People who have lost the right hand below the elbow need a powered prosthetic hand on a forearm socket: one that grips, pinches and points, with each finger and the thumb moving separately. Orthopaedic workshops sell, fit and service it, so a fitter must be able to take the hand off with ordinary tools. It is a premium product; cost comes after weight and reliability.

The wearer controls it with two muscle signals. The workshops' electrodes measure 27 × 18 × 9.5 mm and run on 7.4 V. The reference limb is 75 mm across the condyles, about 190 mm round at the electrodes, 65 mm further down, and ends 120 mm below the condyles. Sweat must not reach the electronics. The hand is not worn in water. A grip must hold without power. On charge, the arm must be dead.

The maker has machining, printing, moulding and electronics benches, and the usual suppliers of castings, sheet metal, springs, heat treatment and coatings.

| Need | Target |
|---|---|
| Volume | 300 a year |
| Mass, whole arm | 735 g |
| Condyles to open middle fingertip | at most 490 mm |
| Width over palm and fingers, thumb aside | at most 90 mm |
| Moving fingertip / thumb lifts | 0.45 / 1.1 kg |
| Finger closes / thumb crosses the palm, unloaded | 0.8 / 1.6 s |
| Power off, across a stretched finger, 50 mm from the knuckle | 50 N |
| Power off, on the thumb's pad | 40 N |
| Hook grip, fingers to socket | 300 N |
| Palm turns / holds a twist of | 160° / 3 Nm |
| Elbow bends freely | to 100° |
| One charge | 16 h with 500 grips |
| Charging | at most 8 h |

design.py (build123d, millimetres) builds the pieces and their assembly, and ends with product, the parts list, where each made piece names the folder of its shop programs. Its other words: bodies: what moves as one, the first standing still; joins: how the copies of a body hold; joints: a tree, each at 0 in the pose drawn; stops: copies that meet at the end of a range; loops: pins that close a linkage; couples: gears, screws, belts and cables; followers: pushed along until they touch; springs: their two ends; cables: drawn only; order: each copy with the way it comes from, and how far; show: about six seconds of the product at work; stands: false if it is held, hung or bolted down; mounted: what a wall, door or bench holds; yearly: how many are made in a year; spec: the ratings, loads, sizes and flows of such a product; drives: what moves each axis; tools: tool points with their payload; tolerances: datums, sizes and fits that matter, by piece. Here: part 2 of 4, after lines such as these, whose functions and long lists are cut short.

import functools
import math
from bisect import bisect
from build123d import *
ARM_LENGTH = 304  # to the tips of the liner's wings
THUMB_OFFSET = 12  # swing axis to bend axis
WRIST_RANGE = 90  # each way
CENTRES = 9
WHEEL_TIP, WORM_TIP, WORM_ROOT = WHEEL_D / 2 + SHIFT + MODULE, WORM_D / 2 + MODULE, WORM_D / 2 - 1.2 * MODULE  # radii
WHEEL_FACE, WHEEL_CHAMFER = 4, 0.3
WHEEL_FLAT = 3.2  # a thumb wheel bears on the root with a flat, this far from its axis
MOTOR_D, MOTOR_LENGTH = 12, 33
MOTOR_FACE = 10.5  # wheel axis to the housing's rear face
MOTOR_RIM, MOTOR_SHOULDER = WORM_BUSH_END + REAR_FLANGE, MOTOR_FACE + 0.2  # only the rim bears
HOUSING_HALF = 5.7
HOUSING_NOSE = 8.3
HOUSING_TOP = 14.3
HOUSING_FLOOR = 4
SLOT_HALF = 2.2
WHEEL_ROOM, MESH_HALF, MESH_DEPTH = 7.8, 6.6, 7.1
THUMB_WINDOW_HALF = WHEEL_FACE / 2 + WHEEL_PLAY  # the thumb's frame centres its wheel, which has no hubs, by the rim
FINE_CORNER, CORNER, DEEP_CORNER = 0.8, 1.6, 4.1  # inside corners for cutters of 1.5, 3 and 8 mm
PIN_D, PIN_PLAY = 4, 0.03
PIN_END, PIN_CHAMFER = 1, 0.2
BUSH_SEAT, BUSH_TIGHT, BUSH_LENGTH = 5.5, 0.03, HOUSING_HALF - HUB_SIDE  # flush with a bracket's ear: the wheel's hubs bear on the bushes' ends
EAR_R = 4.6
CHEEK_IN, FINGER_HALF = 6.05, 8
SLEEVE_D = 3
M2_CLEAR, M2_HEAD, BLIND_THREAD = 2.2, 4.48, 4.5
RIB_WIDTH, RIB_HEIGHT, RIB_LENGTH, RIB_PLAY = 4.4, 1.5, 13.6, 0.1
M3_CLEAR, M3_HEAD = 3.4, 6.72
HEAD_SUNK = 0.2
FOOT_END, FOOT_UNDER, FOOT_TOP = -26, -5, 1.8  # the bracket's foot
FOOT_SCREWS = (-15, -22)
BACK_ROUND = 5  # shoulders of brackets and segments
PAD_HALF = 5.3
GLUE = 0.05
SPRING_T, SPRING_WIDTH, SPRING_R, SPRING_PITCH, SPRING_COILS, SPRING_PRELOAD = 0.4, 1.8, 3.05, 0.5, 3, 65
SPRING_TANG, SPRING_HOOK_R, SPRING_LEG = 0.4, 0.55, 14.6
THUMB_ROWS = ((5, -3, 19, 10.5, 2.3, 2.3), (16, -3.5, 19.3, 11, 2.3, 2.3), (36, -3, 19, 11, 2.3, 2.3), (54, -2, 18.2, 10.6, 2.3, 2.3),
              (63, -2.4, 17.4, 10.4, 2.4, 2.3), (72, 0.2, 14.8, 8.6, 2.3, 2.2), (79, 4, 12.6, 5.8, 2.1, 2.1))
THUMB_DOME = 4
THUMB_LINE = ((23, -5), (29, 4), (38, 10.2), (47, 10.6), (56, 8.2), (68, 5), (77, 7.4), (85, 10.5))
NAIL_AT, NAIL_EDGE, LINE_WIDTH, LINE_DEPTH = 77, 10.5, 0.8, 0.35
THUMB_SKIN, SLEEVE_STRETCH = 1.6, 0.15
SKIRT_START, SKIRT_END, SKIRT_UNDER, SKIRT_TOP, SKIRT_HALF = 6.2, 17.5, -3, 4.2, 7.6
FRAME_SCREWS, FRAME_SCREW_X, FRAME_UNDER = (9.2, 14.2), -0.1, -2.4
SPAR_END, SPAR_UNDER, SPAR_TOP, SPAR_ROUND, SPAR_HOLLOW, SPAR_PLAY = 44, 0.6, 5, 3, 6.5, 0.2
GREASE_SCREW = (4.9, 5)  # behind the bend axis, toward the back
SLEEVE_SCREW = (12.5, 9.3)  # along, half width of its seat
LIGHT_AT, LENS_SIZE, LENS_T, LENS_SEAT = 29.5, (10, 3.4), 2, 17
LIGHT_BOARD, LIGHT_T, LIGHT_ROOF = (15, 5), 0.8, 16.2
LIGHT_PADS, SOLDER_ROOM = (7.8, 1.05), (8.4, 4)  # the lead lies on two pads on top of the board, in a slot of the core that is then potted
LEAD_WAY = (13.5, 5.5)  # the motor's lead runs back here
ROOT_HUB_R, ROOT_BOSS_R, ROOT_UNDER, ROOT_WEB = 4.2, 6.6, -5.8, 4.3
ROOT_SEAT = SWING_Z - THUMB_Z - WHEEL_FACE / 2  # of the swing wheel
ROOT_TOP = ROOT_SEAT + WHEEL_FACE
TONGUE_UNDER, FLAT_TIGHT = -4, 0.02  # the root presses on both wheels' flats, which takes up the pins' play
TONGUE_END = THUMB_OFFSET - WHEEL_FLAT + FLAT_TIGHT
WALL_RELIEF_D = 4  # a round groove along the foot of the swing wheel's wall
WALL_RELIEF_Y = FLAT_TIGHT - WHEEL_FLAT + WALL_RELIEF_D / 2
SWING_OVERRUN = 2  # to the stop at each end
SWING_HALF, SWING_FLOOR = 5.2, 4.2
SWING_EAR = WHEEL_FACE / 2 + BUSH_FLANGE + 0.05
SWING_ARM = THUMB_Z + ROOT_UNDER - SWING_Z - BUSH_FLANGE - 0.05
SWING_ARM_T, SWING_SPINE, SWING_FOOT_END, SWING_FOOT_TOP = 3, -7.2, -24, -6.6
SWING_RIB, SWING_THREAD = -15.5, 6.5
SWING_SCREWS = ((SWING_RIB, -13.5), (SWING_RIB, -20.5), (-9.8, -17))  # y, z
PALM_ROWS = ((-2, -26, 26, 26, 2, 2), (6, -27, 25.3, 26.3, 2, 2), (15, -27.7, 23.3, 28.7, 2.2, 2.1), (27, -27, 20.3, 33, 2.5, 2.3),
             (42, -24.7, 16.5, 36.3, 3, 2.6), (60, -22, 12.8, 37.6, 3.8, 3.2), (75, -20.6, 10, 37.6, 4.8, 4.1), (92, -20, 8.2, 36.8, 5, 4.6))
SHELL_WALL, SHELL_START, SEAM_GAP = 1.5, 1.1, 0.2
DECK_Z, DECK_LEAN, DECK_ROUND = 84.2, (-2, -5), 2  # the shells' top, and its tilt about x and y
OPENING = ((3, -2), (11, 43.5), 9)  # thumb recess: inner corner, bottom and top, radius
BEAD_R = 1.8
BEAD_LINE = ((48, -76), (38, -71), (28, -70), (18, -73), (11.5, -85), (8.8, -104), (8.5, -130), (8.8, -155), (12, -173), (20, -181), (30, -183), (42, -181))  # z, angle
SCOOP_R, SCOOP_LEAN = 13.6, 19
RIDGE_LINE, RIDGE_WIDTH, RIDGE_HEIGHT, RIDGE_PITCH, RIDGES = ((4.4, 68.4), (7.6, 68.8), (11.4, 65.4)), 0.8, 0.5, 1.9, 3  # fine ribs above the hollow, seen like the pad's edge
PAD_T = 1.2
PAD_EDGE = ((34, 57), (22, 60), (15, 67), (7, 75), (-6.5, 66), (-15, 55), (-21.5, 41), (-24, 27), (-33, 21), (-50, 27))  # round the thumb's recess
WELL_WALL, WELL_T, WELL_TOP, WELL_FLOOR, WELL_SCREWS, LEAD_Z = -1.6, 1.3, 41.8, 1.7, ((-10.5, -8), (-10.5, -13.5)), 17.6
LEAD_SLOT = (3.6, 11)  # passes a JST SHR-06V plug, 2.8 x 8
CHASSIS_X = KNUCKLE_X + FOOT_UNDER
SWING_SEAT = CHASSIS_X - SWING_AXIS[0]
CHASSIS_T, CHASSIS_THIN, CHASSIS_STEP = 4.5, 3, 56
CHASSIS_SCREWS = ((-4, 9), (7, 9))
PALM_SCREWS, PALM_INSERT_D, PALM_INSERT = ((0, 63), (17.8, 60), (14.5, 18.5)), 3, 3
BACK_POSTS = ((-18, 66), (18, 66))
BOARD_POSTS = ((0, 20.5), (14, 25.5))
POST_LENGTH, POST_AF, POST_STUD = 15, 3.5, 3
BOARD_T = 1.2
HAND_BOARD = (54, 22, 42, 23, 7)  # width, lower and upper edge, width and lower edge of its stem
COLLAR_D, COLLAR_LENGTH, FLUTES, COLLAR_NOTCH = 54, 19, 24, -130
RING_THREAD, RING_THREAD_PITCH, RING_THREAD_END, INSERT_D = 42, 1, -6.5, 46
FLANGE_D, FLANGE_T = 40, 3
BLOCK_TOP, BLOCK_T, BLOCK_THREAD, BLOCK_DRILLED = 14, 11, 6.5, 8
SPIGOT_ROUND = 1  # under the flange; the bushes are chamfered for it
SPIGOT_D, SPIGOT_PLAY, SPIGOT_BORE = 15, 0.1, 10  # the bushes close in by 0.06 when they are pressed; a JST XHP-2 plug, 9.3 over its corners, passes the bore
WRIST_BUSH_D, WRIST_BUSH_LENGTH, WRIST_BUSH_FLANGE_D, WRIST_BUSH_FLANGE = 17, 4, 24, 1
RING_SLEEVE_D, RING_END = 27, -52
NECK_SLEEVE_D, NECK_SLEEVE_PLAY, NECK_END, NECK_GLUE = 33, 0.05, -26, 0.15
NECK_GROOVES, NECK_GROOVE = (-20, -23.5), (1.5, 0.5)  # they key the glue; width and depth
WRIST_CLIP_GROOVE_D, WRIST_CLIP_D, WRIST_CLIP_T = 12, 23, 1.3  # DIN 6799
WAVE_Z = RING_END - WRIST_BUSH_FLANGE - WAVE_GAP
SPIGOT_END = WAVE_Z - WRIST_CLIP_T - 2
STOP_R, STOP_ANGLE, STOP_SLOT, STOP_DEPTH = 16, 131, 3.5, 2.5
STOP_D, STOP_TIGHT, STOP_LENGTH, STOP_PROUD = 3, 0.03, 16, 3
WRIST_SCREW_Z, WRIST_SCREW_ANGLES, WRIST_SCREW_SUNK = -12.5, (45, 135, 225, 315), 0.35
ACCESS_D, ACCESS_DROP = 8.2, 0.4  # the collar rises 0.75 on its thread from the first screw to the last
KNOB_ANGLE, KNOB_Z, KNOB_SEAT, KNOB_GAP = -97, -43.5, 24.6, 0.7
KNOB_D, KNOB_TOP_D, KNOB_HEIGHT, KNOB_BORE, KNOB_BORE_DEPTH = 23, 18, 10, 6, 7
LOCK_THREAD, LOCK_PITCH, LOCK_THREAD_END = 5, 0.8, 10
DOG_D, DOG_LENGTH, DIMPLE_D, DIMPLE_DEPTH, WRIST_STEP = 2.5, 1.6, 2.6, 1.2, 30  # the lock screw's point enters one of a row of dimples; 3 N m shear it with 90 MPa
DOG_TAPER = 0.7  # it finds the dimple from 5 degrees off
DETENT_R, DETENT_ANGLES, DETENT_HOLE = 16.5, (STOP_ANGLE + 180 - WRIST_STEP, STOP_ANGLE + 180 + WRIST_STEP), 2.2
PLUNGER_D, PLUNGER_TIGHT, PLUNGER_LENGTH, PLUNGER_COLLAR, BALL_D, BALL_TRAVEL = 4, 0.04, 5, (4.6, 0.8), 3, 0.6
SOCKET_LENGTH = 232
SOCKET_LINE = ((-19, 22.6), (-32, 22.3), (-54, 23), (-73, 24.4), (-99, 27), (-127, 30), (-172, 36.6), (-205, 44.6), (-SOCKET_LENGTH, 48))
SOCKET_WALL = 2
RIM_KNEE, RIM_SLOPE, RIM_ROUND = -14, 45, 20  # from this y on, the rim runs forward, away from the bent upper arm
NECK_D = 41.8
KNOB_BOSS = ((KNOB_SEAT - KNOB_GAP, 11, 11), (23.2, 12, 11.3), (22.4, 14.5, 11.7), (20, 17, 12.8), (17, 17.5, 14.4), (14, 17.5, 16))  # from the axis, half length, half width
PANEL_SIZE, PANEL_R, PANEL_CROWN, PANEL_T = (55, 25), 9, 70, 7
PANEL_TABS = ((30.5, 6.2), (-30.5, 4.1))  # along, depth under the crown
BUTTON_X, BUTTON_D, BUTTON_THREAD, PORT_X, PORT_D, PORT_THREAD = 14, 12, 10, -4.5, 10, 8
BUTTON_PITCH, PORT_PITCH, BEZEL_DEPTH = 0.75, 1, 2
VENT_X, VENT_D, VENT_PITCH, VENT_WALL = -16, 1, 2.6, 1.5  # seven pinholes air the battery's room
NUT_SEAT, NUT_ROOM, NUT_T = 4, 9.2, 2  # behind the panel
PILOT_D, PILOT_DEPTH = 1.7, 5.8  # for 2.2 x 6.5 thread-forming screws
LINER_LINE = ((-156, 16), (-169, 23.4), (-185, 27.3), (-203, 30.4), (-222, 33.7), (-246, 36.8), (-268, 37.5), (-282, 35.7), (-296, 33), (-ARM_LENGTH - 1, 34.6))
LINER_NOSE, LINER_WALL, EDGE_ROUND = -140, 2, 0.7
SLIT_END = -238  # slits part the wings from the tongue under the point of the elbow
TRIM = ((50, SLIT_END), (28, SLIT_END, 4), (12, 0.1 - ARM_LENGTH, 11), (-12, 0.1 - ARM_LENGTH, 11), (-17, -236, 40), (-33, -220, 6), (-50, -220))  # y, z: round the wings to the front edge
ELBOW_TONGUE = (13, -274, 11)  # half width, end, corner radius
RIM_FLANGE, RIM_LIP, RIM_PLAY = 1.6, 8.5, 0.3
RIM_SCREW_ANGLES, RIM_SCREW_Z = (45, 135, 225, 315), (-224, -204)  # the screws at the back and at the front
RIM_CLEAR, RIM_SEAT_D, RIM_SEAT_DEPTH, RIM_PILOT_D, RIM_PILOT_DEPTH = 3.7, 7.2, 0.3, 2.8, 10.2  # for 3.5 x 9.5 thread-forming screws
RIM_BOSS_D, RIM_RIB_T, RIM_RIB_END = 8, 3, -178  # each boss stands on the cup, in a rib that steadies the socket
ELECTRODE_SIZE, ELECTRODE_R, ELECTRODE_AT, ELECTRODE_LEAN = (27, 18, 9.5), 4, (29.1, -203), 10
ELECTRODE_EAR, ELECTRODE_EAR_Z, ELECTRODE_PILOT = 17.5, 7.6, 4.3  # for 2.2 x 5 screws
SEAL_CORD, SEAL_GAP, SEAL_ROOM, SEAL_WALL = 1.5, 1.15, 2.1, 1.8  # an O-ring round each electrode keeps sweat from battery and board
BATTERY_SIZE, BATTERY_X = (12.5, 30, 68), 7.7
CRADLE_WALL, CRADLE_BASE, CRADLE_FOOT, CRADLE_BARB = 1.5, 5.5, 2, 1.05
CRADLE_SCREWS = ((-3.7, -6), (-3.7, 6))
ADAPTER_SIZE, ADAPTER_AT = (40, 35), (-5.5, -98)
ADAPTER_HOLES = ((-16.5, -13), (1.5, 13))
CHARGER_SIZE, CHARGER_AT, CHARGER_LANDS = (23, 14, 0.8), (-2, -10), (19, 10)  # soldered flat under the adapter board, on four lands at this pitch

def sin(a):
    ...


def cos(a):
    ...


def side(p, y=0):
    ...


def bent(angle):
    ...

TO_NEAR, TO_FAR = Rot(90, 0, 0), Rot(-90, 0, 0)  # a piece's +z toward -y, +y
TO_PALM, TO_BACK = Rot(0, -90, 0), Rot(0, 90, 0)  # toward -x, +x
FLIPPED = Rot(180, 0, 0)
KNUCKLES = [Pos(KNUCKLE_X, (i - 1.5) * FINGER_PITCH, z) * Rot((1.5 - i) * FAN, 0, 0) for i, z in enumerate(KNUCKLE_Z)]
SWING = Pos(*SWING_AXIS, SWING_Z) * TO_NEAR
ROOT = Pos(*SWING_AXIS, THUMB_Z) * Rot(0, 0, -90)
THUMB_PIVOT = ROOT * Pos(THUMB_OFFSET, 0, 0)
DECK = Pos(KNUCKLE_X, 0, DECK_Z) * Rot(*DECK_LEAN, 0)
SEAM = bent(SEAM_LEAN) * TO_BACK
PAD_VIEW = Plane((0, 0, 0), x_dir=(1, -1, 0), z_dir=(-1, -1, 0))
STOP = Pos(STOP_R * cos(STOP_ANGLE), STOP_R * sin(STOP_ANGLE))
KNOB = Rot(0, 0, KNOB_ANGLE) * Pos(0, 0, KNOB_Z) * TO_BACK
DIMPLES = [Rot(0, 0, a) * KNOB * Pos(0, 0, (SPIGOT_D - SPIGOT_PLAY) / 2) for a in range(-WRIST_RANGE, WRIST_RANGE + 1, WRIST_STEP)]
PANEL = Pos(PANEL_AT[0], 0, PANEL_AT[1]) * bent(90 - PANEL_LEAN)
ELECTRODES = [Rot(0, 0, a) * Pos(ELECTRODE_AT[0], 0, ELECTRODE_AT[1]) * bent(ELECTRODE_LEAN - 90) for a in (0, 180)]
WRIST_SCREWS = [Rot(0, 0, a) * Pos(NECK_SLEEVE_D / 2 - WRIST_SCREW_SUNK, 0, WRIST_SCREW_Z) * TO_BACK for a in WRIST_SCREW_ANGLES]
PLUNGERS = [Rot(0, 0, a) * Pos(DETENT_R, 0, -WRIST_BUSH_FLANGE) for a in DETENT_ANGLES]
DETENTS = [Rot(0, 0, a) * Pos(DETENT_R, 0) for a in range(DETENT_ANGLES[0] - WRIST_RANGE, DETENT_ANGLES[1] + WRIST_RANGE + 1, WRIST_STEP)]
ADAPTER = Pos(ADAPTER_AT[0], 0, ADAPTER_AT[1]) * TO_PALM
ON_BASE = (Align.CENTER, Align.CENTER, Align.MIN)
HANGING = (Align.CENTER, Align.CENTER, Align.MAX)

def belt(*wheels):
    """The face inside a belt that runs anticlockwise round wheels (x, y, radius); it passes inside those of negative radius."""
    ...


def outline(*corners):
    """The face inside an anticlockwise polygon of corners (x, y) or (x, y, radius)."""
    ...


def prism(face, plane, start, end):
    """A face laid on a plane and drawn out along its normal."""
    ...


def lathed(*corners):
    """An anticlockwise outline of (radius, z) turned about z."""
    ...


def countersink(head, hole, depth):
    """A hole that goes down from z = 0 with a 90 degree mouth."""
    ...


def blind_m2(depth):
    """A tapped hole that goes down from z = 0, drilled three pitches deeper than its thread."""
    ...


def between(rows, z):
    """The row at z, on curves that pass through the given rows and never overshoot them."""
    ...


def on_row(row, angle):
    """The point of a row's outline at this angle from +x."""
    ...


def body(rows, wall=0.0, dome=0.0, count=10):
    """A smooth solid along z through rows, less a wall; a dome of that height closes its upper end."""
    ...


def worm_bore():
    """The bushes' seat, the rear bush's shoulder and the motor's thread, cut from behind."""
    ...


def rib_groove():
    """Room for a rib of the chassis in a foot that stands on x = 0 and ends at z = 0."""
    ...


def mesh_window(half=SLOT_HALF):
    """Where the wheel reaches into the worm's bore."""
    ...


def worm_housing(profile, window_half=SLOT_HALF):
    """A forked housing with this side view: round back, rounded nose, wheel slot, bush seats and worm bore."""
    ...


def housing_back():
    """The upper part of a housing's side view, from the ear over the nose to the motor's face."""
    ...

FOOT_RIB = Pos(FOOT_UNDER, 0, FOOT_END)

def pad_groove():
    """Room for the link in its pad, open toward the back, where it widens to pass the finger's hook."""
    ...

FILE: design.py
def make_link_pad():
    profile = outline((4.4, -4.6, 1), (12, -5.9, 20), (22.5, -5.4, 2.5), (23, 4.6, 1.5), (13.5, 5.4, 2), (10.5, 0.2, 3), (4.4, -0.4, 1))
    end_view = outline((-5.9, -PAD_HALF, 3.2), (8, -PAD_HALF), (8, PAD_HALF), (-5.9, PAD_HALF, 3.2))
    with BuildPart() as pad:
        add(prism(profile, Plane.ZX, -PAD_HALF - 1, PAD_HALF + 1))
        add(prism(end_view, Plane.XY, 0, 30), mode=Mode.INTERSECT)
        add(pad_groove(), mode=Mode.SUBTRACT)
    return pad.part


def make_link_sleeve():
    with BuildPart() as sleeve:
        Cylinder((SLEEVE_D - PIN_PLAY) / 2, 2 * SLOT_HALF)
        Hole(1)
    return sleeve.part


def make_middle_pin():
    with BuildPart() as pin:
        Cylinder((PIN_D - PIN_PLAY) / 2, 2 * CHEEK_IN)
        chamfer(pin.edges().filter_by(GeomType.CIRCLE), PIN_CHAMFER)
        Hole(1)  # tapped M2
    return pin.part


SPRING_RADII = [SPRING_R + SPRING_PITCH * (k / 2 + 0.25) for k in range(2 * SPRING_COILS)]  # half a turn each


def spring_path():
    """From the tang in the wheel's hub round the spiral to the leg under the finger's bridge; it winds up as the finger folds."""
    with BuildLine() as path:
        run = PolarLine((SPRING_R - SPRING_HOOK_R - SPRING_TANG, -SPRING_HOOK_R), SPRING_TANG, 0)
        run = JernArc(run @ 1, run % 1, SPRING_HOOK_R, 90)
        for radius in SPRING_RADII:
            run = JernArc(run @ 1, run % 1, radius, 180)
        PolarLine(run @ 1, SPRING_LEG, 90)
    return path.wire()


def make_finger_spring():
    path = spring_path()
    with BuildPart() as spring:
        with BuildSketch(Plane(path @ 0, x_dir=(0, 0, 1), z_dir=path % 0)):
            Rectangle(SPRING_WIDTH, SPRING_T)
        sweep(path=path)
    return spring.part


# ================================================================ thumb
def spar_section(grown=0.0):
    half, under, top, radius = HOUSING_HALF + grown, SPAR_UNDER - grown, SPAR_TOP + grown, SPAR_ROUND + grown
    return outline((under, -half, radius), (top, -half), (top, half), (under, half, radius))


def make_thumb_frame():
    profile = belt(*housing_back()[:-1], (-MOTOR_FACE - CORNER, SPAR_TOP + CORNER, -CORNER), (0.3 - SKIRT_END, SPAR_TOP, 0), (0.3 - SKIRT_END, FRAME_UNDER, 0), (-5.6, FRAME_UNDER - 3, -3))
    with BuildPart() as frame:
        add(worm_housing(profile, THUMB_WINDOW_HALF))
        add(prism(spar_section(), Plane.XY, -SPAR_END, 0.3 - SKIRT_END))
        with Locations((CENTRES, 0, -MOTOR_FACE)):
            Cylinder(SPAR_HOLLOW, SPAR_END, align=HANGING, mode=Mode.SUBTRACT)
        with Locations(*(side((-t, FRAME_SCREW_X)) * TO_NEAR for t in FRAME_SCREWS)):
            Cylinder(1, 2 * HOUSING_HALF, mode=Mode.SUBTRACT)
        add(side(GREASE_SCREW, HOUSING_HALF) * TO_FAR * countersink(M2_HEAD + 2 * HEAD_SUNK, 2, HOUSING_HALF - 1), mode=Mode.SUBTRACT)  # opens on the mesh
    return frame.part


def root_boss():
    """The plan of the root's boss: two flats that meet the bracket's floor at the ends of the swing, and a round between them."""
    corner = SWING_FLOOR / (cos(SWING_OVERRUN) - sin(SWING_OVERRUN))
    slope = math.tan(math.radians(SWING_OVERRUN))
    stops = outline((-corner, corner, ROOT_HUB_R + 0.6), (-corner + (corner + 10) * slope, -10), (ROOT_WEB, -10), (ROOT_WEB, corner - (corner + ROOT_WEB) * slope))
    return stops & Face(Wire.make_circle(ROOT_BOSS_R))


def make_thumb_root():
    """Both thumb wheels are fixed to it by their flats: one on a tongue in the fork, one on a wall that stands on the boss."""
    half = WHEEL_FACE / 2
    with BuildPart() as root:
        plan = belt((0, 0, ROOT_HUB_R - 0.5), (0, 2 - ROOT_BOSS_R + 0.1, 2), (4.4, 2 - FINGER_HALF, 2), (20, -FINGER_HALF, 0), (20, FINGER_HALF, 0), (4.4, FINGER_HALF - 2, 2))
        add(prism(plan, Plane.XY, ROOT_UNDER, EAR_R))
        add(prism(belt((-8, ROOT_UNDER, 0), (ROOT_WEB, ROOT_UNDER, 0), (THUMB_OFFSET, 0, EAR_R), (-8, EAR_R, 0)), Plane.XZ, -10, 10), mode=Mode.INTERSECT)
        add(prism(root_boss(), Plane.XY, ROOT_UNDER, ROOT_TOP))
        with Locations((0, FLAT_TIGHT - WHEEL_FLAT, ROOT_SEAT)):
            Box(20, 20, 10, align=(Align.CENTER, Align.MIN, Align.MIN), mode=Mode.SUBTRACT)
        with Locations(Pos(0, WALL_RELIEF_Y, ROOT_SEAT) * TO_BACK):
            Cylinder(WALL_RELIEF_D / 2, 2 * ROOT_BOSS_R, mode=Mode.SUBTRACT)
        fork = outline((ROOT_WEB, -CHEEK_IN, CORNER), (25, -CHEEK_IN), (25, CHEEK_IN), (ROOT_WEB, CHEEK_IN, CORNER), (ROOT_WEB, half, CORNER), (TONGUE_END, half), (TONGUE_END, -half), (ROOT_WEB, -half, CORNER))
        add(prism(fork, Plane.XY, -10, 10), mode=Mode.SUBTRACT)
        add(prism(outline((ROOT_WEB, -CHEEK_IN, CORNER), (25, -CHEEK_IN), (25, CHEEK_IN), (ROOT_WEB, CHEEK_IN, CORNER)), Plane.XY, -10, TONGUE_UNDER), mode=Mode.SUBTRACT)
        with Locations(Pos(), Pos(THUMB_OFFSET, 0, 0) * TO_NEAR):
            Cylinder(PIN_D / 2, 30, mode=Mode.SUBTRACT)
    return root.part


SWING_FOOT_RIB = Pos(SWING_SEAT, SWING_RIB, SWING_FOOT_END)


def make_thumb_bracket():
    seat, top, under = SWING_SEAT, HOUSING_TOP, SWING_ARM - SWING_ARM_T
    with BuildPart() as bracket:
        plan = belt((0, 0, ROOT_HUB_R), (HOUSING_NOSE, HOUSING_FLOOR, 0), (HOUSING_NOSE - 2, top - 2, 2), (SWING_FOOT_END, top, 0), (SWING_FOOT_END, seat, 0),
                    (-9.2, seat - DEEP_CORNER, -DEEP_CORNER))
        add(prism(plan, Plane.ZX, under, SWING_HALF))
        # Seen from the back, as (y, z): the motor's place, and the room in which the root swings
        motor_room = outline((SWING_FOOT_TOP, -30), (10, -30), (10, -MOTOR_FACE), (SWING_FOOT_TOP, -MOTOR_FACE, 0))
        root_room = outline((SWING_ARM, SWING_SPINE, CORNER), (-SWING_HALF, SWING_SPINE, CORNER), (-SWING_HALF, 15), (SWING_ARM, 15))
        wheel_room = outline((-10, -WHEEL_ROOM, CORNER), (SWING_EAR, -WHEEL_ROOM, CORNER), (SWING_EAR, 15), (-10, 15))
        add([prism(motor_room, Plane.YZ, -10, 20), prism(root_room, Plane.YZ, -10, 20), prism(wheel_room, Plane.YZ, -10, SWING_FLOOR)], mode=Mode.SUBTRACT)
        arm = belt((0, 0, ROOT_HUB_R), (SWING_SPINE, top - 2, 0), (SWING_SPINE - 2, top - 2, 0), (SWING_SPINE - 2, -6, 0))
        add(prism(outline((SWING_SPINE, -6), (15, -6), (15, top + 1), (SWING_SPINE, top + 1)) - arm, Plane.ZX, under, SWING_ARM), mode=Mode.SUBTRACT)
        add([mesh_window(), worm_bore(), SWING_FOOT_RIB * rib_groove()], mode=Mode.SUBTRACT)
        with Locations(TO_NEAR):
            Cylinder(BUSH_SEAT / 2, 50, mode=Mode.SUBTRACT)
        with Locations(*(Pos(seat, y, z) * TO_PALM for y, z in SWING_SCREWS)):
            add(blind_m2(SWING_THREAD), mode=Mode.SUBTRACT)
    return bracket.part


def make_thumb_core():
    with BuildPart() as core:
        add(body(THUMB_ROWS, THUMB_SKIN, THUMB_DOME))
        with Locations((0, 0, SKIRT_START)):
            Box(60, 60, 10, align=HANGING, mode=Mode.SUBTRACT)
        skirt = outline((SKIRT_START, SKIRT_UNDER, 2), (SKIRT_END, SKIRT_UNDER, 2), (SKIRT_END, SKIRT_TOP), (SKIRT_START, SKIRT_TOP))
        add(prism(skirt, Plane.ZX, -SKIRT_HALF, SKIRT_HALF))
        half = HOUSING_HALF + 0.1
        add(prism(outline((-10, -half), (HOUSING_TOP + 0.2, -half, BACK_ROUND), (HOUSING_TOP + 0.2, half, BACK_ROUND), (-10, half)), Plane.XY, 0, SKIRT_END + 0.2), mode=Mode.SUBTRACT)
        add(prism(spar_section(SPAR_PLAY), Plane.XY, SKIRT_END - 1, SPAR_END + 0.5), mode=Mode.SUBTRACT)
        end, bore = MOTOR_SHOULDER + MOTOR_LENGTH, SPAR_HOLLOW
        add(Pos(CENTRES, 0, 0) * lathed((0, 0), (bore, 0), (bore, end + 11), (3.5, end + 22), (0, end + 22)), mode=Mode.SUBTRACT)
        lead_way = belt((CENTRES, 0, 1), (*LEAD_WAY, 1))
        add(prism(lead_way, Plane.XY, 0, end + 7), mode=Mode.SUBTRACT)
        with Locations((LIGHT_ROOF, 0, 0)):  # channel for the light board and its lead
            Box(5, LIGHT_BOARD[1] + 0.5, LIGHT_AT + LIGHT_BOARD[0] / 2 - 1.5, align=(Align.MAX, Align.CENTER, Align.MIN), mode=Mode.SUBTRACT)
        with Locations((LIGHT_ROOF, 0, LIGHT_AT - LIGHT_PADS[0] + 1.5)):
            Box(6, SOLDER_ROOM[1], SOLDER_ROOM[0], align=HANGING, mode=Mode.SUBTRACT)
        with BuildSketch(Plane.YZ.offset(LENS_SEAT)):
            with Locations((0, LIGHT_AT)):
                SlotOverall(LENS_SIZE[0] + 0.4, LENS_SIZE[1] + 0.4, rotation=90)
        extrude(amount=3, mode=Mode.SUBTRACT)
        with Locations((LENS_SEAT, 0, LIGHT_AT)):
            Box(4, LENS_SIZE[1] - 1.2, LENS_SIZE[0] - 2.4, mode=Mode.SUBTRACT)
        with Locations(*(side((t, FRAME_SCREW_X), y * SKIRT_HALF) * way for t in FRAME_SCREWS for y, way in ((-1, TO_NEAR), (1, TO_FAR)))):
            add(countersink(M2_HEAD, M2_CLEAR, 3), mode=Mode.SUBTRACT)
        with Locations(side((SLEEVE_SCREW[0], CENTRES), -SLEEVE_SCREW[1]) * TO_NEAR):
            Cylinder(1.6, 2, align=ON_BASE, mode=Mode.SUBTRACT)
            Cylinder(0.55, 5, align=HANGING, mode=Mode.SUBTRACT)
    return core.part


def sleeve_cuts():
    """What the sleeve's mould takes from its outside: the open base, the light's window, and the screw's hole."""
    base = outline((0, -10), (SKIRT_END + 3.5, -10), (SKIRT_END + 0.3, SKIRT_TOP + 0.4, 2), (SKIRT_START, SKIRT_TOP + 0.4), (SKIRT_START, 25), (0, 25))
    half = LENS_SIZE[0] / 2 - LENS_SIZE[1] / 2
    window = belt((0, LIGHT_AT - half, LENS_SIZE[1] / 2 + 0.05), (0, LIGHT_AT + half, LENS_SIZE[1] / 2 + 0.05))
    screw = side((SLEEVE_SCREW[0], CENTRES), -8) * TO_NEAR * Solid.make_cylinder(1.35, 6)
    return [prism(base, Plane.ZX, -15, 15), prism(window, Plane.YZ, 15, 25), screw]


def sleeve_skin():
    """The sleeve's outside, with the fine lines that run round its gripping face and across its nail."""
    edges = [Edge.make_spline([(t, x + lift, 0) for t, x in THUMB_LINE]) for lift in (0, LINE_WIDTH)]
    line = Face(Wire([*edges, *(Edge.make_line(edges[0] @ k, edges[1] @ k) for k in (0, 1))]))
    with BuildPart() as skin:
        add(body(THUMB_ROWS, 0, THUMB_DOME))
        for face in (line, belt((NAIL_AT, NAIL_EDGE, LINE_WIDTH / 2), (NAIL_AT, 20, LINE_WIDTH / 2))):
            add(prism(face, Plane.ZX, -15, 15) - body(THUMB_ROWS, LINE_DEPTH, THUMB_DOME), mode=Mode.SUBTRACT)
        add(sleeve_cuts(), mode=Mode.SUBTRACT)
    return skin.part


def make_thumb_sleeve():
    with BuildPart() as sleeve:
        add(sleeve_skin())
        add(body(THUMB_ROWS, THUMB_SKIN + SLEEVE_STRETCH, THUMB_DOME), mode=Mode.SUBTRACT)  # it is stretched over the core
    return sleeve.part


def make_lens():
    with BuildPart() as lens:
        with BuildSketch():
            SlotOverall(*LENS_SIZE)
        extrude(amount=LENS_T)
    return lens.part


def make_light_board():
    with BuildPart() as board:
        with Locations((2, 0)):
            Box(*LIGHT_BOARD, LIGHT_T, align=ON_BASE)
    return board.part


# ================================================================ palm
def skin_point(z, angle):
    return on_row(between(PALM_ROWS, z), angle)


def skin_x(y, z, way):
    """Where the back (way 1) or the palm (-1) of the shell lies at y, z."""
    _, x0, x1, half, n0, n1 = between(PALM_ROWS, z)
    n = n1 if way > 0 else n0
    return (x0 + x1) / 2 + way * (x1 - x0) / 2 * (1 - abs(y / half) ** n) ** (1 / n)


def scoop(radius):
    """The hollow that the thumb closes into."""
    return THUMB_PIVOT * bent(-SCOOP_LEAN) * Pos(CENTRES - 0.3, 0, 0) * lathed((0, 0), (radius, 0), (radius, 19, 15), (radius - 6.5, 42), (0, 42))


def bead():
    """The raised rim of the thumb's recess; it sinks into the shell at both ends."""
    line = Edge.make_spline([skin_point(z, angle) for z, angle in BEAD_LINE])
    rings = []
    for k in range(25):
        at = line @ (k / 24)
        inward = Vector(-at.X, -at.Y).normalized()
        sunk = 0.2 + 2 * abs(k / 12 - 1) ** 8
        rings.append(Wire.make_circle(BEAD_R, Plane(at + inward * sunk, x_dir=(line % (k / 24)).cross(inward).cross(line % (k / 24)), z_dir=line % (k / 24))))
    return Solid.make_loft(rings)


def under_deck(depth):
    return DECK * Pos(-60, -60, -120 - depth) * Solid.make_box(120, 120, 120)

@functools.cache
def shell():
    """Both shells as one: skin, deck, thumb recess and its bead."""
    (x, y), (low, high), radius = OPENING
    with BuildPart() as room:
        add(body(PALM_ROWS, SHELL_WALL))
        add(under_deck(SHELL_WALL), mode=Mode.INTERSECT)
        add(scoop(SCOOP_R + SHELL_WALL), mode=Mode.SUBTRACT)
    with BuildPart() as recess:
        with Locations((x, y, low)):
            Box(60, 60, high - low, align=(Align.MAX, Align.MAX, Align.MIN))
        fillet(recess.edges(), radius)
    with BuildPart() as part:
        add(body(PALM_ROWS))
        add(under_deck(0), mode=Mode.INTERSECT)
        fillet(part.faces().sort_by(Axis.Z)[-1].edges(), DECK_ROUND)
        add(bead())
        with Locations((0, 0, SHELL_START)):
            Box(80, 80, 10, align=HANGING, mode=Mode.SUBTRACT)
        for cut in (scoop(SCOOP_R), room.part, recess.part):
            add(cut, mode=Mode.SUBTRACT)
        half, r = HOUSING_HALF + 0.3, MOTOR_D / 2 + 0.3
        notch = belt((FOOT_UNDER - CHASSIS_THIN + 0.7, 1 - half, 1), (CENTRES, 0, r), (FOOT_UNDER - CHASSIS_THIN + 0.7, half - 1, 1))
        add([k * prism(notch, Plane.XY, -16, -5) for k in KNUCKLES], mode=Mode.SUBTRACT)
        with Locations(KNUCKLES[0] * Pos(CENTRES, 0, -MOTOR_SHOULDER - MOTOR_LENGTH - 0.3)):  # the index motor passes close behind the hollow
            Cylinder(r, 10, align=ON_BASE, mode=Mode.SUBTRACT)
    return part.part


def chassis_face(z):
    """The x of the chassis's palm side."""
    return CHASSIS_X - (CHASSIS_T if z < CHASSIS_STEP else CHASSIS_THIN)


PALM_BOSSES = [Pos(chassis_face(z), y, z) * TO_BACK for y, z in PALM_SCREWS]
PALM_SCREW_SEATS = [Pos(CHASSIS_X, y, z) * TO_BACK for y, z in PALM_SCREWS]
BACK_SCREW_SEATS = [Pos(skin_x(y, z, 1) - 0.9, y, z) * TO_BACK for y, z in BACK_POSTS] + [Pos(skin_x(0, 18, 1) - 1, *BOARD_POSTS[0]) * TO_BACK]


def make_palm_shell():
    """Screwed from inside the hand, into brass inserts, so that it comes off with its pad on."""
    line = Edge.make_three_point_arc(*RIDGE_LINE)
    with BuildPart() as ridges:
        with BuildSketch(PAD_VIEW.offset(28)):
            with Locations(*((0, k * RIDGE_PITCH) for k in range(RIDGES))):
                SlotArc(line, RIDGE_WIDTH)
        extrude(amount=15)
        add(body(PALM_ROWS, -RIDGE_HEIGHT), mode=Mode.INTERSECT)
        add(body(PALM_ROWS, SHELL_WALL / 2), mode=Mode.SUBTRACT)
    with BuildPart() as part:
        add(shell())
        split(bisect_by=Plane(SEAM).offset(-SEAM_GAP / 2), keep=Keep.BOTTOM)
        add(ridges.part)
        with Locations(ROOT * Pos(0, 0, ROOT_TOP + 0.4)):  # the swing wheel turns close behind the skin
            Cylinder(WHEEL_TIP + 0.3, WHEEL_FACE + 1, align=HANGING, mode=Mode.SUBTRACT)
        for (y, z), boss, depth in zip(PALM_SCREWS, PALM_BOSSES, (0.6, 0.6, 1.2)):
            add(boss * FLIPPED * Solid.make_cylinder(3.2, chassis_face(z) - skin_x(y + 2, z, -1) - 0.7))
            add(boss * FLIPPED * Solid.make_cylinder(PALM_INSERT_D / 2, PALM_INSERT + depth), mode=Mode.SUBTRACT)
    return part.part


def make_back_shell():
    with BuildPart() as part:
        add(shell())
        split(bisect_by=Plane(SEAM).offset(SEAM_GAP / 2), keep=Keep.TOP)
        for seat, foot in zip(BACK_SCREW_SEATS, (0, 0, BOARD_T)):
            x, y, z = seat.position
            length = x - CHASSIS_X - POST_LENGTH - foot
            add(seat * lathed((0, -length), (2.3, -length), (2.3, -3), (3.3, -2), (3.3, -0.1), (0, -0.1)))
            add(seat * countersink(M2_HEAD, M2_CLEAR, length), mode=Mode.SUBTRACT)
    return part.part


def make_thumb_well():
    """Floor and back wall of the thumb's recess, with a slot for the thumb's leads. A bead of silicone shuts it and grips them, as at the mouths of the core's channels."""
    wall, top = WELL_WALL, BLOCK_TOP + WELL_FLOOR
    with BuildPart() as well:
        add(prism(outline((-30, BLOCK_TOP), (wall + WELL_T, BLOCK_TOP, 1.5), (wall + WELL_T, WELL_TOP), (wall, WELL_TOP), (wall, top), (-30, top)), Plane.XZ, 5, 40))
        add(body(PALM_ROWS, SHELL_WALL + 1), mode=Mode.INTERSECT)
        with Locations(Pos(wall, -17.8, LEAD_Z) * TO_BACK):
            Box(*LEAD_SLOT, 2 * WELL_T + 1, mode=Mode.SUBTRACT)
        with Locations(*((*p, top) for p in WELL_SCREWS)):
            add(countersink(M2_HEAD, M2_CLEAR, WELL_FLOOR), mode=Mode.SUBTRACT)
    return well.part


def pad_field():
    """Where the rubber lies on the palm, seen from between thumb side and palm."""
    edge = Edge.make_spline([(*p, 0) for p in PAD_EDGE])
    corners = [edge @ 1, Vector(PAD_EDGE[-1][0], 100), Vector(PAD_EDGE[0][0], 100), edge @ 0]
    field = Face(Wire([edge, *(Edge.make_line(a, b) for a, b in zip(corners, corners[1:]))]))
    with BuildPart() as part:
        add(prism(field, PAD_VIEW, -30, 60))
        add(under_deck(DECK_ROUND - 0.5), mode=Mode.INTERSECT)
        split(bisect_by=Plane((-6, 0, 0), z_dir=(1, 0.2, 0)), keep=Keep.BOTTOM)
    return part.part


def make_palm_pad():
    with BuildPart() as pad:
        add(body(PALM_ROWS, -PAD_T))
        add(pad_field(), mode=Mode.INTERSECT)
        add(body(PALM_ROWS, -GLUE), mode=Mode.SUBTRACT)
        add(scoop(SCOOP_R), mode=Mode.SUBTRACT)
    return pad.part


FOOT_HOLES = [tuple((k * Pos(0, 0, z)).position)[1:] for k in KNUCKLES for z in FOOT_SCREWS]
SWING_HOLES = [tuple((SWING * Pos(0, y, z)).position)[1:] for y, z in SWING_SCREWS]
RIBS = [*(k * FOOT_RIB for k in KNUCKLES), SWING * SWING_FOOT_RIB]


def make_chassis():
    tabs = []
    for k in reversed(KNUCKLES):
        corner = lambda y, z, r: (*tuple((k * Pos(0, y, z)).position)[1:], r)
        tabs += [corner(3.6, -19, 2.6), corner(3.6, -MOTOR_FACE - 1.3, 2), corner(-3.6, -MOTOR_FACE - 1.3, 2), corner(-3.6, -19, 2.6)]
    with BuildPart() as chassis:
        shape = outline((-8.5, FLANGE_T), (12, FLANGE_T), (12, 9, 6), (18.5, 16, 6), (24, 58, 10), (31, 68, 4), *tabs[1:-1], (-31, 69, 4), (-22, 61, 6), (-4.5, 54, 6), (-4.5, 13.4, CORNER), (-8.5, 12.4, 1.5))
        add(prism(shape, Plane.YZ, CHASSIS_X - CHASSIS_T, CHASSIS_X))
        with Locations((CHASSIS_X - CHASSIS_THIN, 0, CHASSIS_STEP)):
            Box(5, 80, 40, align=(Align.MAX, Align.CENTER, Align.MIN), mode=Mode.SUBTRACT)
        with BuildSketch(*(Plane(place * Pos(0, 0, RIB_LENGTH / 2) * TO_BACK) for place in RIBS)):
            RectangleRounded(RIB_LENGTH, RIB_WIDTH, 1.2)
        extrude(amount=RIB_HEIGHT)
        for y, z in FOOT_HOLES + SWING_HOLES:
            add(Pos(chassis_face(z), y, z) * TO_PALM * countersink(M2_HEAD, M2_CLEAR, CHASSIS_T + RIB_HEIGHT), mode=Mode.SUBTRACT)
        for y, z in CHASSIS_SCREWS:
            add(Pos(chassis_face(z), y, z) * TO_PALM * countersink(M3_HEAD, M3_CLEAR, CHASSIS_T), mode=Mode.SUBTRACT)
        with Locations(*(Pos(CHASSIS_X, y, z) * TO_BACK for y, z in BACK_POSTS + BOARD_POSTS)):
            Cylinder(1, 2 * CHASSIS_T, mode=Mode.SUBTRACT)
        with Locations(*PALM_SCREW_SEATS):
            Cylinder(M2_CLEAR / 2, 2 * CHASSIS_T, mode=Mode.SUBTRACT)
    return chassis.part


def hand_board_corners():
    width, low, high, stem, foot = HAND_BOARD
    return ((-stem / 2, foot), (stem / 2, foot), (stem / 2, low), (width / 2, low), (width / 2, high), (-width / 2, high), (-width / 2, low), (-stem / 2, low))


def make_hand_board():
    with BuildPart() as board:
        with BuildSketch():
            add(outline(*((*p, 1) for p in hand_board_corners())))
            with Locations(*BOARD_POSTS):
                Circle(M2_CLEAR / 2, mode=Mode.SUBTRACT)
        extrude(amount=BOARD_T)
    return board.part


# ================================================================ wrist
def spigot_line():
    """Radius and z along the wrist base, from the spigot's end to the top of its block."""
    r, groove = (SPIGOT_D - SPIGOT_PLAY) / 2, WAVE_Z - WRIST_CLIP_T
    return ((r - 0.8, SPIGOT_END), (r, SPIGOT_END + 0.8), (r, groove), (WRIST_CLIP_GROOVE_D / 2, groove), (WRIST_CLIP_GROOVE_D / 2, WAVE_Z + 0.05),
            (r, WAVE_Z + 0.05), (r, 0, SPIGOT_ROUND), (FLANGE_D / 2, 0), (FLANGE_D / 2, BLOCK_TOP))


def make_wrist_base():
    with BuildPart() as base:
        add(lathed((SPIGOT_BORE / 2, SPIGOT_END), *spigot_line(), (SPIGOT_BORE / 2, BLOCK_TOP)))
        with Locations((CHASSIS_X, 0, FLANGE_T)):  # the block that the chassis is screwed to stays
            Box(30, 50, 20, align=(Align.MAX, Align.CENTER, Align.MIN), mode=Mode.SUBTRACT)
        with Locations((CHASSIS_X + BLOCK_T, 0, FLANGE_T)):
            Box(30, 50, 20, align=(Align.MIN, Align.CENTER, Align.MIN), mode=Mode.SUBTRACT)
        with Locations(*(Pos(CHASSIS_X, y, z) * TO_PALM for y, z in CHASSIS_SCREWS)):  # blind M3
            add(lathed((0, -BLOCK_DRILLED - 0.75), (1.25, -BLOCK_DRILLED), (1.25, -BLOCK_THREAD), (1.5, -BLOCK_THREAD), (1.5, 0), (0, 0)), mode=Mode.SUBTRACT)
        with Locations(*((*p, BLOCK_TOP) for p in WELL_SCREWS)):
            add(blind_m2(BLIND_THREAD), mode=Mode.SUBTRACT)
        with Locations(STOP):
            Cylinder((STOP_D - STOP_TIGHT) / 2, BLOCK_TOP, align=ON_BASE, mode=Mode.SUBTRACT)
        with Locations(*DIMPLES):
            add(lathed((0, -DIMPLE_DEPTH - 0.3 * DIMPLE_D), (DIMPLE_D / 2, -DIMPLE_DEPTH), (DIMPLE_D / 2, 1), (0, 1)), mode=Mode.SUBTRACT)
        with Locations(*DETENTS):
            Cylinder(DETENT_HOLE / 2, BLOCK_TOP, align=ON_BASE, mode=Mode.SUBTRACT)
    return base.part


def ring_line():
    """Radius and z along the socket ring, from its rear end to its face."""
    sleeve, thread, top = RING_SLEEVE_D / 2, RING_THREAD / 2, -WRIST_BUSH_FLANGE
    return ((sleeve - 0.6, RING_END), (sleeve, RING_END + 0.6), (sleeve, RING_THREAD_END, 0.5), (thread, RING_THREAD_END), (thread, top - 0.7), (thread - 0.7, top))


STOP_SWEEP = WRIST_RANGE - math.degrees((STOP_SLOT - STOP_D) / 2 / STOP_R)


def make_socket_ring():
    with BuildPart() as ring:
        add(lathed((WRIST_BUSH_D / 2, RING_END), *ring_line(), (WRIST_BUSH_D / 2, -WRIST_BUSH_FLANGE)))
        with BuildSketch(Plane.XY.offset(-WRIST_BUSH_FLANGE)):
            SlotArc(Edge.make_circle(STOP_R, start_angle=STOP_ANGLE - STOP_SWEEP, end_angle=STOP_ANGLE + STOP_SWEEP), STOP_SLOT)
        extrude(amount=-STOP_DEPTH, mode=Mode.SUBTRACT)
        with Locations(*WRIST_SCREWS):
            Cylinder(1.5, 10, align=HANGING, mode=Mode.SUBTRACT)
        with Locations(*PLUNGERS):
            Cylinder(PLUNGER_D / 2, -RING_THREAD_END, align=HANGING, mode=Mode.SUBTRACT)
        with Locations(KNOB):
            Cylinder(LOCK_THREAD / 2, RING_SLEEVE_D, align=ON_BASE, mode=Mode.SUBTRACT)
    return ring.part


def neck_sleeve_bore():
    """Radius and z along the neck sleeve's bore, from its lead-in to its inner end."""
    r = (RING_SLEEVE_D + NECK_SLEEVE_PLAY) / 2
    return ((r + 0.6, RING_THREAD_END), (r, RING_THREAD_END - 0.6), (r, NECK_END))


def make_neck_sleeve():
    r, (width, depth) = NECK_SLEEVE_D / 2, NECK_GROOVE
    with BuildPart() as sleeve:
        add(lathed(*neck_sleeve_bore(), (r, NECK_END), (r, RING_THREAD_END)))
        for z in NECK_GROOVES:
            add(lathed((r - depth, z), (r, z), (r, z + width), (r - depth, z + width)), mode=Mode.SUBTRACT)
        with Locations(*(seat * Pos(0, 0, WRIST_SCREW_SUNK) for seat in WRIST_SCREWS)):
            add(countersink(M3_HEAD + 2 * WRIST_SCREW_SUNK, M3_CLEAR, 5), mode=Mode.SUBTRACT)
    return sleeve.part


def wrist_bush_line():
    seat = (WRIST_BUSH_D + 2 * BUSH_TIGHT) / 2
    return ((seat - 0.3, -WRIST_BUSH_LENGTH), (seat, 0.5 - WRIST_BUSH_LENGTH), (seat, 0), (WRIST_BUSH_FLANGE_D / 2, 0))


def wrist_bush_chamfer():
    return ((SPIGOT_D / 2 + SPIGOT_ROUND, WRIST_BUSH_FLANGE), (SPIGOT_D / 2, WRIST_BUSH_FLANGE - SPIGOT_ROUND))


def make_wrist_bush():
    with BuildPart() as bush:
        add(lathed((SPIGOT_D / 2, -WRIST_BUSH_LENGTH), *wrist_bush_line(), (WRIST_BUSH_FLANGE_D / 2, WRIST_BUSH_FLANGE), *wrist_bush_chamfer()))
    return bush.part


def make_collar():
    """Two rows of scallops, a notch that marks its front, and a seat for its threaded insert.

    It covers the four screws that join the hand to the socket; backed off by quarter turns, it brings a hole over each.
    With these, the knob and the three plugs under the back shell out, the hand comes off and leaves its harness in the socket."""
    r, free, bore = COLLAR_D / 2, RING_THREAD / 2 + 0.2, INSERT_D + 0.3
    with BuildPart() as spindle:
        with BuildSketch(Plane.XZ):
            with BuildLine():
                wave = Spline((3.5, 0.5), (4.3, -4.5), (3.9, -COLLAR_LENGTH / 2), (4.3, 4.5 - COLLAR_LENGTH), (3.5, -0.5 - COLLAR_LENGTH))
                Polyline(wave @ 1, (0, -0.5 - COLLAR_LENGTH), (0, 0.5), wave @ 0)
            make_face()
        revolve(axis=Axis.Z)
    with BuildPart() as collar:
        add(lathed((free, -COLLAR_LENGTH), (r, -COLLAR_LENGTH, 1.2), (r, 0, 1.2), (bore / 2, 0), (bore / 2, RING_THREAD_END), (free, RING_THREAD_END)))
        with PolarLocations(r + 3.25, FLUTES):
            add(spindle.part, mode=Mode.SUBTRACT)
        with Locations(Rot(0, 0, COLLAR_NOTCH) * Pos(r, 0, 0) * TO_BACK):
            Cylinder(1.4, 6, mode=Mode.SUBTRACT)
        with Locations(Pos(0, 0, -ACCESS_DROP) * WRIST_SCREWS[0]):  # at the back
            Cylinder(ACCESS_D / 2, r, align=ON_BASE, mode=Mode.SUBTRACT)
    return collar.part


def make_collar_insert():
    with BuildPart() as insert:
        Cylinder(INSERT_D / 2, -RING_THREAD_END, align=HANGING)
        Hole(RING_THREAD / 2)
    return insert.part


def knob_line():
    """Radius and z along the knob, from its skirt to its crown."""
    return ((KNOB_D / 2, 0), (KNOB_D / 2, 1.6, 1), (KNOB_TOP_D / 2 + 0.4, 4, 4), (KNOB_TOP_D / 2, KNOB_HEIGHT, 2.5))


def make_knob():
    with BuildPart() as knob:
        add(lathed((KNOB_BORE / 2, 0), *knob_line(), (0, KNOB_HEIGHT), (0, KNOB_BORE_DEPTH), (KNOB_BORE / 2, KNOB_BORE_DEPTH)))
    return knob.part


LOCK_LENGTH = KNOB_SEAT + KNOB_BORE_DEPTH - (SPIGOT_D - SPIGOT_PLAY) / 2


def lock_line():
    """Radius and z along the lock screw, from its dog point over the shoulder that clamps the spigot to its knurled head."""
    dog, r, head = DOG_D / 2, LOCK_THREAD / 2, KNOB_BORE / 2 + 0.04
    return ((dog - DOG_TAPER, -DOG_LENGTH), (dog, DOG_TAPER - DOG_LENGTH), (dog, 0), (r - 0.6, 0), (r, 0.6), (r, LOCK_LENGTH - KNOB_BORE_DEPTH), (head, LOCK_LENGTH - KNOB_BORE_DEPTH),
            (head, LOCK_LENGTH - 0.4), (head - 0.4, LOCK_LENGTH))


def make_lock_screw():
    with BuildPart() as screw:
        add(lathed((0, -DOG_LENGTH), *lock_line(), (0, LOCK_LENGTH)))
    return screw.part


# ================================================================ socket
def socket_r(z):
    return between(SOCKET_LINE[::-1], z)[1]


def on_socket(angle, z):
    """A place on the socket's skin, with its +z square to the skin."""
    return Rot(0, 0, angle) * Pos(socket_r(z), 0, z) * bent(math.degrees(math.atan(socket_r(z - 0.5) - socket_r(z + 0.5))) - 90)


RIM_SCREWS = [on_socket(a, RIM_SCREW_Z[a > 180]) * Pos(0, 0, -RIM_SEAT_DEPTH) for a in RIM_SCREW_ANGLES]
PANEL_SCREWS = [PANEL * Pos(x, 0, 1.5 - depth) for x, depth in PANEL_TABS]


def ahead_of_rim(inset=0.0):
    """All that lies this far or more on the hand's side of the socket's rim."""
    radius, end = RIM_ROUND - inset, inset - SOCKET_LENGTH
    knee = RIM_KNEE + inset * math.tan(math.radians(RIM_SLOPE / 2))
    return prism(outline((knee, end, radius), (60, end), (60, 0), (knee - 60 * cos(RIM_SLOPE), 0), (knee - 60 * cos(RIM_SLOPE), end + 60 * sin(RIM_SLOPE))), Plane.YZ, -60, 60)


def socket_mouth(wall):
    """The socket's wide end less a wall, run on past its rim."""
    end = -SOCKET_LENGTH - 3
    with BuildPart() as mouth:
        with BuildSketch(Plane.YZ):
            with BuildLine():
                skin = Spline(*((r - wall, z) for z, r in SOCKET_LINE), (SOCKET_LINE[-1][1] - wall, end))
                Polyline(skin @ 1, (0, end), (0, -COLLAR_LENGTH), skin @ 0)
            make_face()
        revolve(axis=Axis.Z)
    return mouth.part


def make_socket():
    bore = NECK_SLEEVE_D / 2 + NECK_GLUE
    with BuildPart() as room:
        with BuildSketch(Plane.XZ):
            with BuildLine():
                wall = Spline(*((r - SOCKET_WALL, min(z, NECK_END - 0.6)) for z, r in SOCKET_LINE))
                Polyline(wall @ 1, (0, -SOCKET_LENGTH), (0, 0), (bore, 0), (bore, NECK_END), wall @ 0)
            make_face()
        revolve(axis=Axis.Z)
    with BuildPart() as socket:
        with BuildSketch(Plane.XZ):
            with BuildLine():
                skin = Spline(*((r, z) for z, r in SOCKET_LINE))
                Polyline(skin @ 1, (0, -SOCKET_LENGTH), (0, RING_THREAD_END), (NECK_D / 2, RING_THREAD_END), (NECK_D / 2, -COLLAR_LENGTH), skin @ 0)
            make_face()
        revolve(axis=Axis.Z)
        for depth, grown in ((1.5, 1.1), (3.6, 1.9), (6, 3.2), (12.5, 6.2)):  # the plinth under the panel
            with BuildSketch(Plane(PANEL).offset(-depth)):
                RectangleRounded(PANEL_SIZE[0] + 2 * grown, PANEL_SIZE[1] + 2 * min(grown, 1 + grown * 0.65), PANEL_R + grown * 0.9)
        loft()
        for height, along, across in KNOB_BOSS:  # the knob's boss blends into the skin
            with BuildSketch(Plane(KNOB).offset(height)):
                Ellipse(along, across)
        loft()
        add(room.part, mode=Mode.SUBTRACT)
        add(ahead_of_rim(), mode=Mode.INTERSECT)
        for seat in PANEL_SCREWS:  # flat pads for the panel's tabs
            add(seat * Pos(0, 0, -1.5) * Solid.make_cylinder(3.6, 2))
        with BuildSketch(Plane(PANEL).offset(2)):
            RectangleRounded(PANEL_SIZE[0] + 0.4, PANEL_SIZE[1] + 0.4, PANEL_R + 0.2)
        extrude(amount=-16, mode=Mode.SUBTRACT)
        with Locations(*PANEL_SCREWS):
            Cylinder(2.25, 5, align=ON_BASE, mode=Mode.SUBTRACT)
            Cylinder(1.2, 6, mode=Mode.SUBTRACT)
        with Locations(*RIM_SCREWS):
            Cylinder(RIM_SEAT_D / 2, 5, align=ON_BASE, mode=Mode.SUBTRACT)
            Cylinder(RIM_CLEAR / 2, 6, mode=Mode.SUBTRACT)
        with Locations(*WRIST_SCREWS):
            Cylinder(M3_HEAD / 2 + 0.4, 12, mode=Mode.SUBTRACT)
        with Locations(KNOB):
            Cylinder(LOCK_THREAD / 2 + 0.3, 30, align=ON_BASE, mode=Mode.SUBTRACT)
    return socket.part


def make_panel():
    with BuildPart() as panel:
        with BuildSketch():
            RectangleRounded(*PANEL_SIZE, PANEL_R)
        extrude(amount=-PANEL_T)
        with Locations(Pos(0, 0, -PANEL_CROWN) * TO_BACK):
            Cylinder(PANEL_CROWN, 2 * PANEL_SIZE[0], rotation=(0, 0, 90), mode=Mode.INTERSECT)
        for x, depth in PANEL_TABS:
            with BuildSketch(Plane.XY.offset(-depth)):
                with Locations((x - math.copysign(4, x), 0)):
                    SlotCenterToCenter(8, 6.4)
            extrude(amount=-5.1)
            with Locations((x, 0, 0)):
                Cylinder(PILOT_D / 2, 30, mode=Mode.SUBTRACT)
        for x, bezel, size in ((BUTTON_X, BUTTON_D, BUTTON_THREAD), (PORT_X, PORT_D, PORT_THREAD)):
            with Locations((x, 0, 0)):
                CounterBoreHole(size / 2 + 0.15, bezel / 2 + 0.25, BEZEL_DEPTH)
        add(prism(belt((PORT_X, 0, NUT_ROOM), (BUTTON_X, 0, NUT_ROOM)), Plane.XY, -15, -NUT_SEAT), mode=Mode.SUBTRACT)
        with Locations((VENT_X, 0, -VENT_WALL)):
            Cylinder(VENT_PITCH + VENT_D, PANEL_T, align=HANGING, mode=Mode.SUBTRACT)
            with Locations((0, 0), *((VENT_PITCH * cos(a), VENT_PITCH * sin(a)) for a in range(30, 360, 60))):
                Cylinder(VENT_D / 2, PANEL_T, mode=Mode.SUBTRACT)
    return panel.part


def electrode_outline(grown):
    """An electrode's plan, grown all round."""
    x, y = (size / 2 - ELECTRODE_R for size in ELECTRODE_SIZE[:2])
    return belt(*((a * x, b * y, ELECTRODE_R + grown) for a, b in ((-1, -1), (1, -1), (1, 1), (-1, 1))))


def make_liner():
    """A supracondylar cup: its two wings spring over the condyles. A flange and a lip close the socket's end; the front edge lets the elbow bend past 100 degrees."""
    ears = [place * Pos(x, 0, ELECTRODE_EAR_Z) for place in ELECTRODES for x in (-ELECTRODE_EAR, ELECTRODE_EAR)]
    with BuildPart() as room:
        with BuildSketch(Plane.XZ):
            with BuildLine():
                wall = Spline(*((r, z) for z, r in LINER_LINE))
                TangentArc(wall @ 0, (4, LINER_NOSE - 7), tangent=-(wall % 0))
                Polyline(wall @ 1, (0, LINER_LINE[-1][0]), (0, LINER_NOSE - 7), (4, LINER_NOSE - 7))
            make_face()
        revolve(axis=Axis.Z)
    half, end, corner = ELBOW_TONGUE
    with BuildPart() as trim:
        add(prism(outline((-50, 0), *TRIM[::-1], (50, 0)), Plane.YZ, -50, 50))
        add(prism(outline((-20, 0), (-20, SLIT_END), (-half, SLIT_END, 3), (-half, end, corner), (half, end, corner), (half, SLIT_END, 3), (20, SLIT_END), (20, 0)), Plane.XZ, -50, -32))
    inside = socket_mouth(SOCKET_WALL + RIM_PLAY)
    with BuildPart() as ribs:
        with BuildSketch(Plane.XY.offset(RIM_RIB_END)):
            with Locations(*(Rot(0, 0, a) for a in RIM_SCREW_ANGLES)):
                Rectangle(SOCKET_LINE[-1][1], RIM_RIB_T, align=(Align.MIN, Align.CENTER))
        extrude(amount=-SOCKET_LENGTH - RIM_FLANGE - RIM_RIB_END)
        with Locations(*RIM_SCREWS):
            Cylinder(RIM_BOSS_D / 2, 2 * RIM_PILOT_DEPTH, align=HANGING)
    with BuildPart() as lip:  # lip, ribs and bosses follow the socket's bore
        add(inside & ahead_of_rim(-RIM_FLANGE / 2))
        add(socket_mouth(SOCKET_WALL + RIM_PLAY + RIM_FLANGE) - ribs.part, mode=Mode.SUBTRACT)
        add(ahead_of_rim(RIM_LIP) - ribs.part, mode=Mode.SUBTRACT)
    with BuildPart() as rim:
        add(socket_mouth(0) & ahead_of_rim(-SEAM_GAP - RIM_FLANGE))
        fillet(rim.faces().filter_by(GeomType.REVOLUTION).edges().filter_by_position(Axis.Z, -ARM_LENGTH, ELECTRODE_AT[1]), 1)
        add(ahead_of_rim(-SEAM_GAP), mode=Mode.SUBTRACT)
        add(lip.part)
        add(room.part, mode=Mode.SUBTRACT)
    with BuildPart() as liner:
        with BuildSketch(Plane.XZ):
            with BuildLine():
                skin = Spline((11, LINER_NOSE - 6), *((r + LINER_WALL * math.hypot(1, r - between(LINER_LINE[::-1], z + 1)[1]), z) for z, r in LINER_LINE))
                Polyline(skin @ 1, (0, LINER_LINE[-1][0]), (0, LINER_NOSE), (11, LINER_NOSE), skin @ 0)
            make_face()
        revolve(axis=Axis.Z)
        add([place * prism(electrode_outline(SEAL_GAP + SEAL_WALL), Plane.XY, -4, ELECTRODE_EAR_Z) for place in ELECTRODES])
        with Locations(*ears):
            Cylinder(2.7, ELECTRODE_EAR_Z, align=HANGING)
        add(room.part, mode=Mode.SUBTRACT)
        add(trim.part, mode=Mode.INTERSECT)
        cut = liner.faces().filter_by(lambda face: face.geom_type != GeomType.REVOLUTION and trim.part.shell().distance_to(face.vertices()[0]) < 0.01)
        fillet(ShapeList(cut.edges()).filter_by(lambda edge: cut.edges().count(edge) == 1), EDGE_ROUND)
        add(rim.part)
        for place in ELECTRODES:
            add(place * prism(electrode_outline(0.2), Plane.XY, -5, 10), mode=Mode.SUBTRACT)
            add(place * prism(electrode_outline(SEAL_GAP), Plane.XY, ELECTRODE_EAR_Z - SEAL_ROOM, 10), mode=Mode.SUBTRACT)
        with Locations(*ears):
            Cylinder(PILOT_D / 2, ELECTRODE_PILOT, align=HANGING, mode=Mode.SUBTRACT)
        with Locations(*RIM_SCREWS):
            Cylinder(RIM_PILOT_D / 2, RIM_PILOT_DEPTH, align=HANGING, mode=Mode.SUBTRACT)
        with Locations(*(Pos(BATTERY_X + x, y, LINER_NOSE + CRADLE_FOOT) for x, y in CRADLE_SCREWS)):
            Cylinder(PILOT_D / 2, 7, align=HANGING, mode=Mode.SUBTRACT)
    return liner.part

def make_battery_cradle():
    """Stands on the liner's nose; a sprung tongue keeps the pack in."""
    thick, wide, long = BATTERY_SIZE
    wall = thick / 2 + 0.25
    with BuildPart() as cradle:
        with BuildSketch():
            RectangleRounded(2 * wall + 2 * CRADLE_WALL, wide + 0.5 + 2 * CRADLE_WALL, 3.5)
        extrude(amount=CRADLE_BASE + long - 6)
        with BuildSketch(Plane.XY.offset(CRADLE_BASE)):
            RectangleRounded(2 * wall, wide + 0.5, 2)
        extrude(amount=long, mode=Mode.SUBTRACT)
        with Locations(*((wall, y, CRADLE_BASE + long / 2) for y in (-4.5, 4.5))):
            Box(6, 1, long, align=ON_BASE, mode=Mode.SUBTRACT)
        top = CRADLE_BASE + long + 0.1
        tongue = outline((wall, top - 8), (wall + CRADLE_WALL, top - 8), (wall + CRADLE_WALL, top + 2.5), (wall + 0.3, top + 2.5), (wall - CRADLE_BARB, top), (wall, top))
        add(prism(tongue, Plane.XZ, -4, 4))
        with Locations(*((*p, CRADLE_BASE) for p in CRADLE_SCREWS)):
            CounterBoreHole(1.2, 2.3, CRADLE_BASE - CRADLE_FOOT, CRADLE_BASE)
        with Locations(*(Pos(-BATTERY_X, 0, -LINER_NOSE) * ADAPTER * Pos(*hole) for hole in ADAPTER_HOLES)):
            Cylinder(2.5, BATTERY_X - ADAPTER_AT[0] - wall - 0.2, align=HANGING)
            Cylinder(PILOT_D / 2, PILOT_DEPTH, align=HANGING, mode=Mode.SUBTRACT)
    return cradle.part


def make_adapter_board():
    with BuildPart() as board:
        with BuildSketch():
            RectangleRounded(*ADAPTER_SIZE, 1)
            with Locations(*ADAPTER_HOLES):
                Circle(1.2, mode=Mode.SUBTRACT)
        extrude(amount=BOARD_T)
    return board.part


def make_charger_board():
    with BuildPart() as board:
        with BuildSketch():
            RectangleRounded(*CHARGER_SIZE[:2], 1)
        extrude(amount=CHARGER_SIZE[2])
    return board.part


# ================================================================ bought parts
def screw(thread, length, head, socket):
    """A screw below z = 0 whose head has this outline, with a hexagon socket (across flats) or a cross."""
    r = thread / 2
    with BuildPart() as part:
        add(lathed((0, -length), (0.8 * r, -length), (r, 0.1 * thread - length), *head, (0, head[-1][1])))
        with BuildSketch(Plane.XY.offset(head[-1][1])):
            if socket:
                RegularPolygon(socket / 2, 6, major_radius=False)
            else:
                Rectangle(thread, 0.22 * thread)
                Rectangle(0.22 * thread, thread)
        extrude(amount=-0.45 * thread, mode=Mode.SUBTRACT)
    return part.part


@functools.cache
def countersunk_screw(thread, length):
    return screw(thread, length, ((thread / 2, -0.62 * thread), (1.12 * thread, 0)), {2: 1.3, 2.5: 1.5, 3: 2}[thread])
